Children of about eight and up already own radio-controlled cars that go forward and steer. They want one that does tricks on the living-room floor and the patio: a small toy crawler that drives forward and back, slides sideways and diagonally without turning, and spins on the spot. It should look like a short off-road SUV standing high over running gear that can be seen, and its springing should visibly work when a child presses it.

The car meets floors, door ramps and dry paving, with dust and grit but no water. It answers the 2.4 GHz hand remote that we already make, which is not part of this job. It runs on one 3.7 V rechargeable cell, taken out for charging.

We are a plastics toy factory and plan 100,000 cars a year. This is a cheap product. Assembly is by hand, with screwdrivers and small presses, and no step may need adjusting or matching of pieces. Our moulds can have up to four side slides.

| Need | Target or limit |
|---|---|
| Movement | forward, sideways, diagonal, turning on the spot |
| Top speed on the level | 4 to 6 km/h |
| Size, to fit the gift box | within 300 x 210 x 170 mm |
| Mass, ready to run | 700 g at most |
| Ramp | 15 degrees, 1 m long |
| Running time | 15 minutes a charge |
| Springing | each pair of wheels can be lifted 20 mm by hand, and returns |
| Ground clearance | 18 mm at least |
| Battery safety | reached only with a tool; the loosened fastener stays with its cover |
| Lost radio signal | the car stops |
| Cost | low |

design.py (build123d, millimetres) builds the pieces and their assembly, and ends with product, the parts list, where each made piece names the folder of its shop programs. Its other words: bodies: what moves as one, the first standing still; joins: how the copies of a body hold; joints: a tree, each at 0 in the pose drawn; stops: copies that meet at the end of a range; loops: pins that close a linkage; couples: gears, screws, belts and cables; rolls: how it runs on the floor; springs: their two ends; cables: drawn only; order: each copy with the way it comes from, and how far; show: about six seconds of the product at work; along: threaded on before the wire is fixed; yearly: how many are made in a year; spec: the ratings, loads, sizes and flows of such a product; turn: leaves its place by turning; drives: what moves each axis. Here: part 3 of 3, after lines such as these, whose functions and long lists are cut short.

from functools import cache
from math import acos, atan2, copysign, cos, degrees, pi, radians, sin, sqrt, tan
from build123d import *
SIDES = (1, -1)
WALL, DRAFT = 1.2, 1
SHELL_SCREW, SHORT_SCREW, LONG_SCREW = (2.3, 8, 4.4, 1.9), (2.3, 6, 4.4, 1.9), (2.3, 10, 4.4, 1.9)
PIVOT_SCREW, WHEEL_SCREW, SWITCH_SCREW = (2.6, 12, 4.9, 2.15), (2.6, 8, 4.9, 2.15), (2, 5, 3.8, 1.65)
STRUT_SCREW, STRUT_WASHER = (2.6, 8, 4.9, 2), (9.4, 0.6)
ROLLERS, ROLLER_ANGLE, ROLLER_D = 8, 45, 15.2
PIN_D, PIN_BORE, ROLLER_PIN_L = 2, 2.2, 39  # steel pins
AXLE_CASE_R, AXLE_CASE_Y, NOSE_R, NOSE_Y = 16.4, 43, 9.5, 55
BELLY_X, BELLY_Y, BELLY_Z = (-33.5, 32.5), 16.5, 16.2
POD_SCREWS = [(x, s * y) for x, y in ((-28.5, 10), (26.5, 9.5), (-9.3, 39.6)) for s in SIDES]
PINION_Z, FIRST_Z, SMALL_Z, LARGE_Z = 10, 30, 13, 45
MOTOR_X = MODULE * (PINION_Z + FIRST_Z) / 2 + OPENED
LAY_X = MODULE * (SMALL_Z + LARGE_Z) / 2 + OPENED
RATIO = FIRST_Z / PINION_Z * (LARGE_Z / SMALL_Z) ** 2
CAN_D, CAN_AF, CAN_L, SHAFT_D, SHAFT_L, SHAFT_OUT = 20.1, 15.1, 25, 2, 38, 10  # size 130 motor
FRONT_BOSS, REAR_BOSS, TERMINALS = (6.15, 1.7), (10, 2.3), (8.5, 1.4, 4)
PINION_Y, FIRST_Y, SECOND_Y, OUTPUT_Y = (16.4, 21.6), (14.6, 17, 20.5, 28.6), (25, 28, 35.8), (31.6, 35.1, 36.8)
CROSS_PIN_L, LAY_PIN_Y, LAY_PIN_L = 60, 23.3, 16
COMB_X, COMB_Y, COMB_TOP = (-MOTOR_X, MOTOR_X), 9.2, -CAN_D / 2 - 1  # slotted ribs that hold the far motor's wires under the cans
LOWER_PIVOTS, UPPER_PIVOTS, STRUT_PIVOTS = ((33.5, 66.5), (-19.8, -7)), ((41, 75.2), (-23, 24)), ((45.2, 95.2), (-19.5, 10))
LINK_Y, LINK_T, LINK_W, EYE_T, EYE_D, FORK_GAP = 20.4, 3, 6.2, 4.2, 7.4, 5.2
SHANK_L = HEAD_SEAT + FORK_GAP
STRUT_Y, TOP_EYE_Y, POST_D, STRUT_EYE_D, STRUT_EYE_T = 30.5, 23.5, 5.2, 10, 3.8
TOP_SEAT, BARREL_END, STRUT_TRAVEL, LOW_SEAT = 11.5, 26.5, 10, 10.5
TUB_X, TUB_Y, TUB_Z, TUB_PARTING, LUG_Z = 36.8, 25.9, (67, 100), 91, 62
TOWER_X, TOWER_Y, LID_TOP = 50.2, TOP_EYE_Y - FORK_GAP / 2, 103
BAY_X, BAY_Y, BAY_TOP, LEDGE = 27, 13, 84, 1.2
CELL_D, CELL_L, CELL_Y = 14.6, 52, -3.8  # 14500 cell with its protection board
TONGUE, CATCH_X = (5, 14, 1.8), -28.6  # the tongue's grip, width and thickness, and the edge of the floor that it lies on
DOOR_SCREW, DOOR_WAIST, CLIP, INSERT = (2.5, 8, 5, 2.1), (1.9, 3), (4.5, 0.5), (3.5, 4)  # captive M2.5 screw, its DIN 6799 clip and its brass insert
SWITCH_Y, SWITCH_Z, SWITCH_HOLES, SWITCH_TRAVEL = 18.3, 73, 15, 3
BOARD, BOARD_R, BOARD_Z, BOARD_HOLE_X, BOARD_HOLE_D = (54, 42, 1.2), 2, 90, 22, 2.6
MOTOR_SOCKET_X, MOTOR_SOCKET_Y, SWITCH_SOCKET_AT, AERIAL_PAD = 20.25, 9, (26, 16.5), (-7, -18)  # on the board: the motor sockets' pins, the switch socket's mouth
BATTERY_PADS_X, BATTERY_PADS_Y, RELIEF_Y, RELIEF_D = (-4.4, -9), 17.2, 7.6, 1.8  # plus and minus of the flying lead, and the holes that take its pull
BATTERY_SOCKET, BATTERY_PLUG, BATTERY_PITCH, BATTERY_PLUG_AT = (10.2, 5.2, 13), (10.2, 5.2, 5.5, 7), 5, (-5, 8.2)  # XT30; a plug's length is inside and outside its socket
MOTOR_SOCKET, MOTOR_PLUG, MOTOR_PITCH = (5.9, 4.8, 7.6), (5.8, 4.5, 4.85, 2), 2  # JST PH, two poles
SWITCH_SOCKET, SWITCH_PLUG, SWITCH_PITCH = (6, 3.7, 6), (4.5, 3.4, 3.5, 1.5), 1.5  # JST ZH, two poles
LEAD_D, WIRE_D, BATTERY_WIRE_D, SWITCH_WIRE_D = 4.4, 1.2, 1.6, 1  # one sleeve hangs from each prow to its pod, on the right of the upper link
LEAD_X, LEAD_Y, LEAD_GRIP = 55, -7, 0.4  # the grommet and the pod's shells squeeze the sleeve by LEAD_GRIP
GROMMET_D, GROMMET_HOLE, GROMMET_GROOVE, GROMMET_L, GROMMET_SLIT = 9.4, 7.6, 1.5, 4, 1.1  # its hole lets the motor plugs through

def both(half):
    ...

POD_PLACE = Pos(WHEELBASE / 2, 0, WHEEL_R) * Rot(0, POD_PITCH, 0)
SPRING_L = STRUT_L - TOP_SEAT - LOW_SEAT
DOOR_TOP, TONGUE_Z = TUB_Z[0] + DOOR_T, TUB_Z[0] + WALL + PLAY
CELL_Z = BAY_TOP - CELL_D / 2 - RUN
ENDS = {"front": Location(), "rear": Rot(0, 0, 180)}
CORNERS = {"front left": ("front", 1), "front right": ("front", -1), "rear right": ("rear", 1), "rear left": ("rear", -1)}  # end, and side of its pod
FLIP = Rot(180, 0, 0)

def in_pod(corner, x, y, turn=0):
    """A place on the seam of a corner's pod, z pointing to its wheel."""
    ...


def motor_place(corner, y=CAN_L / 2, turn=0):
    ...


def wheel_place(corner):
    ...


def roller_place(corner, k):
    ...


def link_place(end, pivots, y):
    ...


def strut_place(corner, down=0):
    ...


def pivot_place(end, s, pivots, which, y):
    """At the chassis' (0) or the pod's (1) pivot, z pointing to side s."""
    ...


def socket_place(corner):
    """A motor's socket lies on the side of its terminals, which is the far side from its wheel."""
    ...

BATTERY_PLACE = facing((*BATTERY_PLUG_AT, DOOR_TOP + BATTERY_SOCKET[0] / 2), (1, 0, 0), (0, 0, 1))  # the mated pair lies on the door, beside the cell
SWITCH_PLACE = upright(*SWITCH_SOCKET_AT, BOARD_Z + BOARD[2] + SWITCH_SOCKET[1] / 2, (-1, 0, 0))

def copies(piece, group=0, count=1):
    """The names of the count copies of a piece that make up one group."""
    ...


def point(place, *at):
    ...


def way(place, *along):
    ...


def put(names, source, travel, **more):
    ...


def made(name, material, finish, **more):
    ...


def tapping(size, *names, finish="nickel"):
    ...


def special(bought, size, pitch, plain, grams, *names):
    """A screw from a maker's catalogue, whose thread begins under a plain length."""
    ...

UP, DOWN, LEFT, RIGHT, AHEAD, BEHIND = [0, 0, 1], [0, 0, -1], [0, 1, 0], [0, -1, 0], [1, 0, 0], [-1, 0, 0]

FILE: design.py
BLACK, GREY, WHITE, AMBER, SAND = "#1b1c1f plastic", "#b4b6c6 plastic", "#eceef4 plastic", "#f59a14 plastic", "#f7c45e paint"
SWING, ROLL, ROLL_AT = 28, 10, 22  # the pods' travel in degrees
DOOR_SWING = 12  # the door goes in at this slant
bodies, joints, loops, couples, joins, stops, springs, drives, cables, wheels = {"chassis": []}, [], [], [], [], [], [], [], [], []
pod_steps, strut_steps, wheel_steps = {end: [] for end in ENDS}, [], []


def hinge(name, on, moves, place, **more):
    joints.append({"name": name, "type": "hinge", "on": on, "moves": moves, "at": point(place, 0, 0, 0), "axis": way(place), **more})


def eye(name, on, moves, place, **more):
    """A flared eye on its screw or post: it turns, and rocks a little to each side."""
    joints.append({"name": name, "type": "ball", "on": on, "moves": moves, "at": point(place, 0, 0, 0), "axis": way(place), **more})


def eye_loop(bar, pod, place):
    loops.append({"type": "ball", "between": [bar, pod], "at": point(place, 0, 0, 0), "axis": way(place)})

for e, end in enumerate(ENDS):
    pod, arm = f"{end} pod", f"{end} upper link"
    bodies[arm] = copies("Upper link", e)
    bodies[pod] = [*copies("Pod upper", e), *copies("Pod lower", e), *copies("Pod screw", e, len(POD_SCREWS)), *copies("Motor", e, 2), *copies("Cross pin", e),
                   *copies("Lay pin", e, 2), *copies("Bush", e, 4), copies("Upper link screw", e, 2)[1]]
    hinge(f"{end} swing", "chassis", arm, pivot_place(end, -1, UPPER_PIVOTS, 0, 0), range=[0, SWING], holds_by="load")
    eye(f"{end} pod", arm, pod, pivot_place(end, -1, UPPER_PIVOTS, 1, 0), range={"lean": [-ROLL, ROLL]}, after={f"{end} swing": ROLL_AT})

for n, (c, (end, s)) in enumerate(CORNERS.items()):
    pod, wheel, hand = f"{end} pod", f"{c} wheel", "right" if s > 0 else "left"
    one = lambda piece: copies(piece, n)[0]
    outer, inner, bushes = f"Outer hub {hand}-{n // 2 + 1}", f"Inner hub {hand}-{n // 2 + 1}", copies("Bush", n, 2)
    out, lift = way(wheel_place(c)), way(ENDS[end] * POD_PLACE)
    inward = [-v for v in out]

    rocking = lambda tilt, lean, turn: {"range": {"tilt": list(both(tilt)), "lean": list(both(lean)), "turn": sorted((s * 0.2, -s * turn))}, "after": {f"{end} swing": ROLL_AT}}
    bodies[pod] += [copies("Lower link screw", n, 2)[1], copies("Strut screw", n, 2)[1]]
    bodies.update({f"{c} link": [one("Lower link")], f"{c} strut": [one("Strut body")], f"{c} rod": [one("Strut rod"), one("Strut eye")]})
    eye(f"{c} link", "chassis", f"{c} link", pivot_place(end, s, LOWER_PIVOTS, 0, LINK_Y), **rocking(7, 3.5, 23.5))
    eye(f"{c} strut", "chassis", f"{c} strut", pivot_place(end, s, STRUT_PIVOTS, 0, TOP_EYE_Y), **rocking(3.5, 4.5, 22.5))
    joints.append({"name": f"{c} spring", "type": "slide", "on": f"{c} strut", "moves": f"{c} rod", "at": point(strut_place(c, BARREL_END), 0, 0, 0), "axis": way(strut_place(c)), "range": [0, STRUT_TRAVEL]})
    eye_loop(f"{c} link", pod, pivot_place(end, s, LOWER_PIVOTS, 1, LINK_Y))
    eye_loop(f"{c} rod", pod, pivot_place(end, s, STRUT_PIVOTS, 1, STRUT_Y))
    stops += [{"joint": f"{c} spring", "at": 0, "between": [one("Strut rod"), one("Strut body")]}, {"joint": f"{c} spring", "at": STRUT_TRAVEL, "between": [one("Strut eye"), one("Strut body")]}]
    springs.append({"copy": one("Spring"), "from": [f"{c} strut", point(strut_place(c, TOP_SEAT), 0, 0, 0)], "to": [f"{c} rod", point(strut_place(c, TOP_SEAT + SPRING_L), 0, 0, 0)]})
    bodies[f"{c} strut"].append(one("Spring"))
    joins.append([one("Strut rod"), one("Strut eye"), "press"])  # on the rod's knurl
    along = way(strut_place(c))
    below = [-v for v in along]
    strut_steps += [{"group": f"{c} strut", "steps": [{"put": [one("Strut body")]}, put(one("Strut rod"), along, 45), put(one("Spring"), below, 35), put(one("Strut eye"), below, 20)]},
                    put(f"@{c} strut", out, 20), put(copies("Strut screw", n, 2), out, 12)]

    # motor, gear train and wheel; all four shafts of a corner turn about the car's +y
    turn = lambda place: place if way(place)[1] > 0 else place * FLIP
    bodies.update({f"{c} rotor": [one("Motor shaft"), one("Pinion")], f"{c} first gear": [one("First gear")], f"{c} second gear": [one("Second gear")],
                   wheel: [one("Axle"), one("Output gear"), one("Wheel driver"), outer, inner, one("Wheel screw"), *copies("Hub screw", n, 3), *copies("Roller pin", n, ROLLERS)]})
    hinge(wheel, pod, wheel, turn(in_pod(c, 0, NOSE_Y - 1)))
    hinge(f"{c} second gear", pod, f"{c} second gear", turn(in_pod(c, LAY_X, SECOND_Y[1])))
    hinge(f"{c} first gear", pod, f"{c} first gear", turn(in_pod(c, 0, FIRST_Y[2])))
    hinge(f"{c} rotor", pod, f"{c} rotor", turn(motor_place(c)))
    couples += [{"follows": f"{c} second gear", "drive": wheel, "ratio": -LARGE_Z / SMALL_Z, "between": [one("Second gear"), one("Output gear")]},
                {"follows": f"{c} first gear", "drive": f"{c} second gear", "ratio": -LARGE_Z / SMALL_Z, "between": [one("First gear"), one("Second gear")]},
                {"follows": f"{c} rotor", "drive": f"{c} first gear", "ratio": -FIRST_Z / PINION_Z, "between": [one("Pinion"), one("First gear")]}]
    # at 3.7 V the motor runs at 11800 rpm on the level, and gives 0.82 mN m at 0.5 A and 2.8 mN m at its driver's limit of 1.33 A, through gears that pass 70%
    drives.append({"joint": wheel, "by": [one("Motor"), one("Motor shaft")], "rated": round(0.00082 * RATIO * 0.7, 3), "peak": round(0.0028 * RATIO * 0.7, 2), "speed": round(11800 * 6 / RATIO), "brake": False})
    joins += [[one("Pinion"), one("Motor shaft"), "press"], [one("Output gear"), one("Axle"), "press"], [one("Wheel driver"), one("Axle"), "press"]]  # each on a knurl
    pod_steps[end] += [{"group": f"{c} motor", "steps": [{"put": [one("Motor"), one("Motor shaft")]}, put(one("Pinion"), out, 8)]},
                       {"group": f"{c} axle", "steps": [{"put": [one("Axle")]}, put(one("Output gear"), inward, 8), put(bushes[0], out, 30), put(bushes[1], out, 16), put(one("Wheel driver"), out, 12)]},
                       {"group": f"{c} lay shaft", "steps": [{"put": [one("Lay pin")]}, put(one("Second gear"), out, 18)]}]

    # rollers
    steps = [{"put": [inner]}]
    for k, (core, sleeve, pin) in enumerate(zip(*[copies(f"Roller {part}", n, ROLLERS) for part in ("core", "sleeve", "pin")])):
        roller, place = f"{c} roller {k + 1}", roller_place(c, k)
        bodies[roller] = [core, sleeve]
        hinge(roller, wheel, roller, place)
        joins += [[sleeve, core, "press"], [pin, inner, "press"]]
        steps += [{"group": roller, "steps": [{"put": [core]}, put(sleeve, way(place), 32), put(pin, way(place), 38)]}, {"put": [f"@{roller}"], "path": [way(place, 0, 0, 4), way(place, 30, 0, 0)]}]
    wheels.append([wheel, *copies("Roller sleeve", n, ROLLERS)])
    wheel_steps += [{"group": wheel, "steps": [*steps, put(outer, out, 35), put(copies("Hub screw", n, 3), inward, 18)]}, put(f"@{wheel}", out, 25), put(one("Wheel screw"), out, 25)]

hang_steps = []
for e, end in enumerate(ENDS):
    first, second = list(CORNERS)[2 * e:2 * e + 2]
    lift, out, away = way(ENDS[end] * POD_PLACE), way(ENDS[end], 0, 1, 0), way(ENDS[end], 1, 0, 0)
    gears, screws = copies("First gear", e, 2), copies("Lower link screw", e, 4)
    inward, sink = [-v for v in out], [-v for v in lift]
    # the lower shell is the gearbox's frame: one shaft at a time drops into its chamfered seats, and its free gear rolls into mesh
    steps = [{"put": copies("Pod lower", e)}, *pod_steps[end], {"group": f"{end} cross shaft", "steps": [{"put": copies("Cross pin", e)}, put(gears[0], out, 18), put(gears[1], inward, 18)]},
             put(f"@{end} cross shaft", lift, 30), *[put(f"@{c} {part}", lift, 30) for part in ("motor", "lay shaft", "axle") for c in (first, second)],
             put(copies("Pod upper", e), lift, 30), put(copies("Pod screw", e, len(POD_SCREWS)), sink, 25)]
    hang_steps += [put(copies("Lower link", e, 2), way(link_place(end, LOWER_PIVOTS, 0), 1, 0, 0), 12), put(screws[0], out, 15), put(screws[2], inward, 15),
                   put(copies("Upper link", e), away, 12), put(copies("Upper link screw", e, 2)[0], inward, 15),
                   {"group": f"{end} pod", "steps": steps}, put(f"@{end} pod", away, 20), put(screws[1], out, 15), put(screws[3], inward, 15), put(copies("Upper link screw", e, 2)[1], inward, 15)]

bodies["switch slider"] = ["Switch slider-1"]
joints.append({"name": "power", "type": "slide", "on": "chassis", "moves": "switch slider", "at": [SWITCH_TRAVEL / 2, SWITCH_Y, SWITCH_Z + 2], "axis": AHEAD, "range": [-SWITCH_TRAVEL, 0], "holds_by": ["Switch slider-1", "Switch-1"]})
SOCKETS = ["Switch socket-1", *copies("Motor socket", 0, 4)]
TRIM = {"Body shell-1": ["Window insert-1", "Roof rack-1", "Spare cover-1", "Grille-1", *copies("Mirror", 0, 2), *copies("Headlamp", 0, 2), "Indicator left-1", "Indicator right-1", "Tail lamp left-1", "Tail lamp right-1"],
        "Body floor-1": ["Front trim-1"], "Chassis tub-1": copies("Ornament", 0, 2)}
joins += [[name, carrier, "glue"] for carrier, names in TRIM.items() for name in names]  # solvent cement on the pegs
# the sockets are soldered by their pins, and the plugs hold by their contacts and latch ribs and pull out by hand; pins, contacts and ribs aren't drawn
joins += [*[[name, "Board-1", "solder"] for name in SOCKETS], *[[name.replace("socket", "plug"), name, "press"] for name in [*SOCKETS, "Battery socket-1"]]]
joins += [["Battery socket-1", "Battery door-1", "rests"], ["Door insert-1", "Chassis tub-1", "press"]]  # the insert is pressed in hot


def wire(finish, *runs, d=WIRE_D):
    """Each run is a body, its place, and the wire's points there with their directions."""
    cables.append({"d": d, "finish": finish, "through": [[body, point(place, *at), way(place, *along)] for body, place, *points in runs for at, along in points]})


# Supply rails: VBAT, 3.7 V from the cell, by the XT30 pair on its 20 AWG flying lead, pads J1 and the 3 A resettable fuse F1 to the load switch Q1 and Q2.
# It carries 2 A in driving, and at most 5.3 A (10.6 C) for the moment of a start or reversal; the cell's own protection opens at 8 A, or when it is flat.
# VM, 3.7 V (2.8 at that most) from the load switch to two dual bridges DRV8411 (1.65 to 11 V, 4 A) with dead time and thermal shutdown; each bridge chops at 1.33 A.
# VDD, 0.3 V under VM and 20 mA for the receiver U1, through the diode D1 to a 100 uF store; it stays over 2.4 V in a reversal, and U1 needs 2.2.
# Motors, 0.5 A running, each on two 26 AWG wires and a resettable 0.75 A fuse of its own, which on the warm board holds the running current and opens under that of a blocked wheel:
# front right on U2 by F2 and J2, front left on U2 by F3 and J3, rear left on U3 by F4 and J4, rear right on U3 by F5 and J5.
# The slide switch, on plug J7, carries only the load switch's gate current. The receiver stops the motors when the signal is lost. There are no brakes, encoders or sensors.
for end, hand in zip(ENDS, SIDES):
    pod_place, y, top = ENDS[end] * POD_PLACE, hand * LEAD_Y, TUB_PARTING + (WALL + GROMMET_L) / 2
    # the sleeve runs from the top of the grommet to the inside of the pod; a wire lies (u, v) off its middle
    sleeve = lambda u=0, v=0: (("chassis", ENDS[end], ((LEAD_X + u, y + v, top), DOWN), ((LEAD_X + u, y + v, top - 2 * GROMMET_L), DOWN)),
                               (f"{end} pod", pod_place, ((BELLY_X[0] - 9 + u, y / 2 - 1.5 + v, 10), (0, 0.35 * hand, -1)), *[((BELLY_X[0] + x, v, u), AHEAD) for x in (0, 2.5)]))
    wire("black rubber", *sleeve(), d=LEAD_D)
    for c, s in [(c, s) for c, (its_end, s) in CORNERS.items() if its_end == end]:
        block_x, block_y, lane = -s * (MOTOR_X + CAN_AF / 2 + TERMINALS[1]), -s * (CAN_L - TERMINALS[2]) / 2, -s * WIRE_D / 2
        for k in SIDES:
            if s > 0:
                inside = [((block_x, block_y, k * 3), AHEAD)]
            else:  # through the combs under both cans
                inside = [((-23, COMB_Y - 2.4 + k * WIRE_D / 2, -7), (0.7, 0.5, -1)), *[((x, COMB_Y + k * WIRE_D / 2, WALL - BELLY_Z + WIRE_D / 2), AHEAD) for x in COMB_X],
                          ((block_x + 1.8 + k * 0.7, COMB_Y + k * WIRE_D / 2, k * 3 - 5), UP), ((block_x, block_y, k * 3), (-0.5, 0, 1))]
            wire("black rubber", ("chassis", socket_place(c), ((-k * MOTOR_PITCH / 2, 0, -MOTOR_PLUG[3]), DOWN)),
                 ("chassis", ENDS[end], ((LEAD_X - 5.6, y + lane + k * 1.2, top + 5.2 + lane), AHEAD)), *sleeve(k * WIRE_D / 2, lane), (f"{end} pod", pod_place, *inside))
# the flying lead loops from its pads through two holes in the board, and 50 mm of it lie folded beside the cell, so that plug and socket come out of the bay into the hand
for k, finish, x in zip(SIDES, ("red rubber", "black rubber"), BATTERY_PADS_X):
    board_top, lane, high = BOARD_Z + BOARD[2], RELIEF_Y - k, BAY_TOP - 1.2
    wire(finish, ("chassis", Location(), ((x, BATTERY_PADS_Y, board_top), UP), ((x, (BATTERY_PADS_Y + RELIEF_Y) / 2, board_top + 5), RIGHT), ((x, RELIEF_Y, board_top), DOWN), ((x, RELIEF_Y, BOARD_Z - 2), DOWN),
                  ((x + 5.2, lane, high), AHEAD), ((19, lane, high), AHEAD), ((24.2, lane, high - 5.2), DOWN), ((19, lane, high - 10.4), BEHIND)),
         ("chassis", BATTERY_PLACE, ((k * BATTERY_PITCH / 2, 0, BATTERY_SOCKET[2]), DOWN)), d=BATTERY_WIRE_D)
    z = BATTERY_PLACE.position.Z + k * BATTERY_PITCH / 2
    flank = CELL_Y + sqrt(CELL_D ** 2 / 4 - (z - CELL_Z) ** 2)
    wire(finish, ("chassis", BATTERY_PLACE, ((k * BATTERY_PITCH / 2, 0, -BATTERY_PLUG[3]), DOWN)), ("chassis", Location(), ((3 - CELL_L / 2, flank, z), (-0.5, -1, 0))), d=BATTERY_WIRE_D)
# the switch's lead passes under the board and round its end, and is plugged in from above it
for pin, k in ((0, -1), (3, 1)):
    lane = SWITCH_SOCKET_AT[1] + k * SWITCH_PITCH / 2
    wire("red rubber", ("chassis", Location(), ((pin, SWITCH_Y, SWITCH_Z + 8.5), UP), ((pin + 5, lane, BOARD_Z - 4), AHEAD), ((BOARD[0] / 2 + 2, lane, BOARD_Z - 4), AHEAD), ((BOARD[0] / 2 + 5.5, lane, BOARD_Z - 0.5), UP)),
         ("chassis", SWITCH_PLACE, ((-k * SWITCH_PITCH / 2, 0, -SWITCH_PLUG[3]), UP)), d=SWITCH_WIRE_D)
# the aerial, about a quarter wave long, lies along the lid
wire("white rubber", ("chassis", Location(), ((*AERIAL_PAD, BOARD_Z + BOARD[2]), UP), ((AERIAL_PAD[0] + 8, AERIAL_PAD[1], LID_TOP - WALL - 0.5), AHEAD), ((AERIAL_PAD[0] + 24, AERIAL_PAD[1], LID_TOP - WALL - 0.5), AHEAD)), d=0.9)

spun = lambda end: {joint["name"]: 180 for joint in joints if joint["name"].startswith(end) and "roller" in joint["name"]}
MOTOR = "brushed DC motor size 130, 3.7 V, 12500 rpm at 3 V, with knurled shaft and 100 nF capacitor"
SWITCH = "slide switch SS12F23G8, 0.5 A"

product = {
    "name": "RC drift crawler with mecanum wheels",
    "yearly": 100000,
    "pieces": {
        **made("Chassis tub", "ABS", BLACK), **made("Chassis lid", "ABS", BLACK), **made("Battery door", "ABS", BLACK), **made("Board", "FR4", "green"),
        **made("Ornament", "ABS", "chrome"),  # such trim is metallised in a vacuum
        **made("Body shell", "ABS", SAND),
        **made("Body floor", "ABS", BLACK), **made("Window insert", "PS", "#77777d plastic"), **made("Roof rack", "ABS", BLACK),
        **made("Spare cover", "ABS", BLACK), **made("Mirror", "ABS", "#55565a plastic"), **made("Grille", "ABS", "#e6d6cc plastic"), **made("Front trim", "ABS", "#c9ccd2 paint"),
        **{k: v for name in ("Headlamp", "Indicator left", "Indicator right", "Tail lamp left", "Tail lamp right") for k, v in made(name, "PS", AMBER).items()},
        **made("Pod upper", "ABS", BLACK), **made("Pod lower", "ABS", BLACK),
        **made("Pinion", "acetal (POM)", WHITE), **made("First gear", "PA6", WHITE), **made("Second gear", "acetal (POM)", WHITE), **made("Output gear", "PA6", WHITE),
        **made("Bush", "acetal (POM)", WHITE), **made("Wheel driver", "acetal (POM)", BLACK),
        **{k: v for name in ("Cross pin", "Roller pin", "Axle", "Strut rod") for k, v in made(name, "cold-heading steel C10C", "nickel").items()},
        **made("Lower link", "PA6", BLACK), **made("Upper link", "PA6", BLACK), **made("Strut body", "ABS", GREY), **made("Strut eye", "ABS", GREY), **made("Spring", "spring steel", "nickel"),
        **{k: v for half in ("Outer", "Inner") for hand in ("right", "left") for k, v in made(f"{half} hub {hand}", "ABS", BLACK).items()},
        **made("Roller core", "PP", WHITE), **made("Roller sleeve", "TPE", "black rubber"), **made("Grommet", "TPE", "black rubber"),
        "Lay pin": {"bought": f"ISO2338 {PIN_D}x{LAY_PIN_L}"},
        "Motor": {"bought": MOTOR, "finish": "zinc steel", "material": "steel", "grams": 16},
        "Motor shaft": {"bought": MOTOR, "finish": "steel", "material": "steel", "grams": 1},
        "Cell": {"bought": "Li-ion battery pack 14500, 3.7 V 500 mAh, 15 C, with 8 A protection board and PTC thermistor", "finish": "blue plastic", "material": "steel", "grams": 18},
        "Battery socket": {"bought": "XT30U-M socket, 2 poles, 15 A", "finish": "yellow plastic", "material": "PA6", "grams": 0.7},
        "Battery plug": {"bought": "XT30U-F plug, 2 poles, 15 A", "finish": "yellow plastic", "material": "PA6", "grams": 0.7},
        "Switch socket": {"bought": "JST S2B-ZR-SM4A-TF socket, 2 poles, 1 A", "finish": WHITE, "material": "PA6", "grams": 0.1},
        "Switch plug": {"bought": "JST ZHR-2 plug, 2 poles, 1 A", "finish": WHITE, "material": "PA6", "grams": 0.05},
        "Motor socket": {"bought": "JST S2B-PH-K socket, 2 poles, 2 A", "finish": WHITE, "material": "PA6", "grams": 0.2},
        "Motor plug": {"bought": "JST PHR-2 plug, 2 poles, 2 A", "finish": WHITE, "material": "PA6", "grams": 0.1},
        "Switch": {"bought": SWITCH, "finish": "zinc steel", "material": "steel", "grams": 0.9},
        "Switch slider": {"bought": SWITCH, "finish": BLACK, "material": "PA6", "grams": 0.1},
        **special("washer-head thread-forming screw 2.6 x 8", STRUT_SCREW, -1.1, 0, 0.8, "Strut screw"),
        **special("thread-forming shoulder screw 2.6 x 12, shoulder 3.2 x 6.6", PIVOT_SCREW, -1.1, SHANK_L, 0.85, "Lower link screw", "Upper link screw"),
        **special("captive pan-head screw M2.5 x 8, waisted", DOOR_SCREW, 0.45, DOOR_WAIST[1], 0.5, "Door screw"),
        "Door clip": {"bought": f"DIN6799 {DOOR_WAIST[0]}"}, "Door insert": {"bought": f"INSERT M{DOOR_SCREW[0]}x{INSERT[1]}"},
        **tapping(SHELL_SCREW, "Floor screw", "Pod screw", "Hub screw", finish="blackened steel"), **tapping(SHORT_SCREW, "Lid screw", "Board screw"), **tapping(LONG_SCREW, "Body screw"),
        **tapping(WHEEL_SCREW, "Wheel screw", finish="blackened steel"), **tapping(SWITCH_SCREW, "Switch screw"),
    },
    "bodies": bodies, "joints": joints, "loops": loops, "couples": couples, "joins": joins, "stops": stops, "springs": springs, "drives": drives,
    "rolls": {"along": AHEAD, "wheels": wheels},
    "cables": cables,
    # a pod's lead comes sleeved and plugged, is soldered to its motors on the bench and laid in with them; the plugs then pass up through the prow,
    # and the slit grommet clips over the sleeve. The flying lead comes on the board, and its socket drops through the bay's roof; the wires have no steps here
    "order": [
        {"put": ["Chassis tub-1"]}, put("Door insert-1", DOWN, 10), put("Ornament-1", LEFT, 8), put("Ornament-2", RIGHT, 8),
        put(["Switch-1", "Switch slider-1"], UP, 40), put(copies("Switch screw", 0, 2), UP, 35),
        {"group": "board", "steps": [{"put": ["Board-1"]}, put(SOCKETS, UP, 6)]}, put("@board", UP, 22), put(copies("Board screw", 0, 2), UP, 18),
        {"put": ["Switch plug-1"], "path": [way(SWITCH_PLACE, 0, 0, -4.5), [0, 0, 12]]},
        *hang_steps, *strut_steps, *[{"put": [name], "path": [way(socket_place(c), 0, 0, -6), [0, 0, 12]]} for name, c in zip(copies("Motor plug", 0, 4), CORNERS)],
        put(copies("Grommet", 0, 2), UP, 14), put("Chassis lid-1", UP, 8), put(copies("Lid screw", 0, 4), UP, 12),
        {"group": "body", "steps": [
            {"put": ["Body shell-1"]}, put("Window insert-1", DOWN, 48), put("Roof rack-1", UP, 6), put("Spare cover-1", BEHIND, 8),
            put(["Mirror-1", "Indicator left-1", "Tail lamp left-1"], LEFT, 10), put(["Mirror-2", "Indicator right-1", "Tail lamp right-1"], RIGHT, 10),
            put(["Headlamp-1", "Headlamp-2", "Grille-1"], AHEAD, 8), put("Body floor-1", DOWN, 18), put(copies("Floor screw", 0, 2), DOWN, 24), put("Front trim-1", AHEAD, 10)]},
        put("@body", UP, 15), put(copies("Body screw", 0, 4), DOWN, 22),
        *wheel_steps,
        {"group": "battery lead", "steps": [{"put": ["Battery socket-1"]}, put("Battery plug-1", BEHIND, 8)]}, put("Cell-1", DOWN, 22), put("@battery lead", DOWN, 18),
        {"group": "door", "steps": [{"put": ["Battery door-1"]}, put("Door screw-1", DOWN, 10), put("Door clip-1", BEHIND, 5)]},
        {"put": ["@door"], "turn": {"at": [CATCH_X, 0, TONGUE_Z], "axis": LEFT, "angle": DOOR_SWING}, "path": [way(Rot(0, DOOR_SWING, 0), 7, 0, 0), [0, 0, -12]]},
    ],
    "show": [{"move": {"roll": 300}, "seconds": 1.6}, {"move": {"roll": 360, "front swing": 19}, "seconds": 0.8}, {"move": {"front pod.lean": 6, **spun("front")}, "seconds": 0.5},
             {"move": {"roll": 450, "front pod.lean": 0, "front swing": 0}, "seconds": 0.7}, {"move": {"roll": 548, "rear swing": 19}, "seconds": 0.8}, {"move": {"rear pod.lean": -6, **spun("rear")}, "seconds": 0.5},
             {"move": {"roll": 640, "rear pod.lean": 0, "rear swing": 0}, "seconds": 0.7}, {"move": {"roll": 400}, "seconds": 1}],
    "spec": {"grams": 550, "size": [270, 182, 149], "volts": 3.7, "run_hours": 0.25},
}
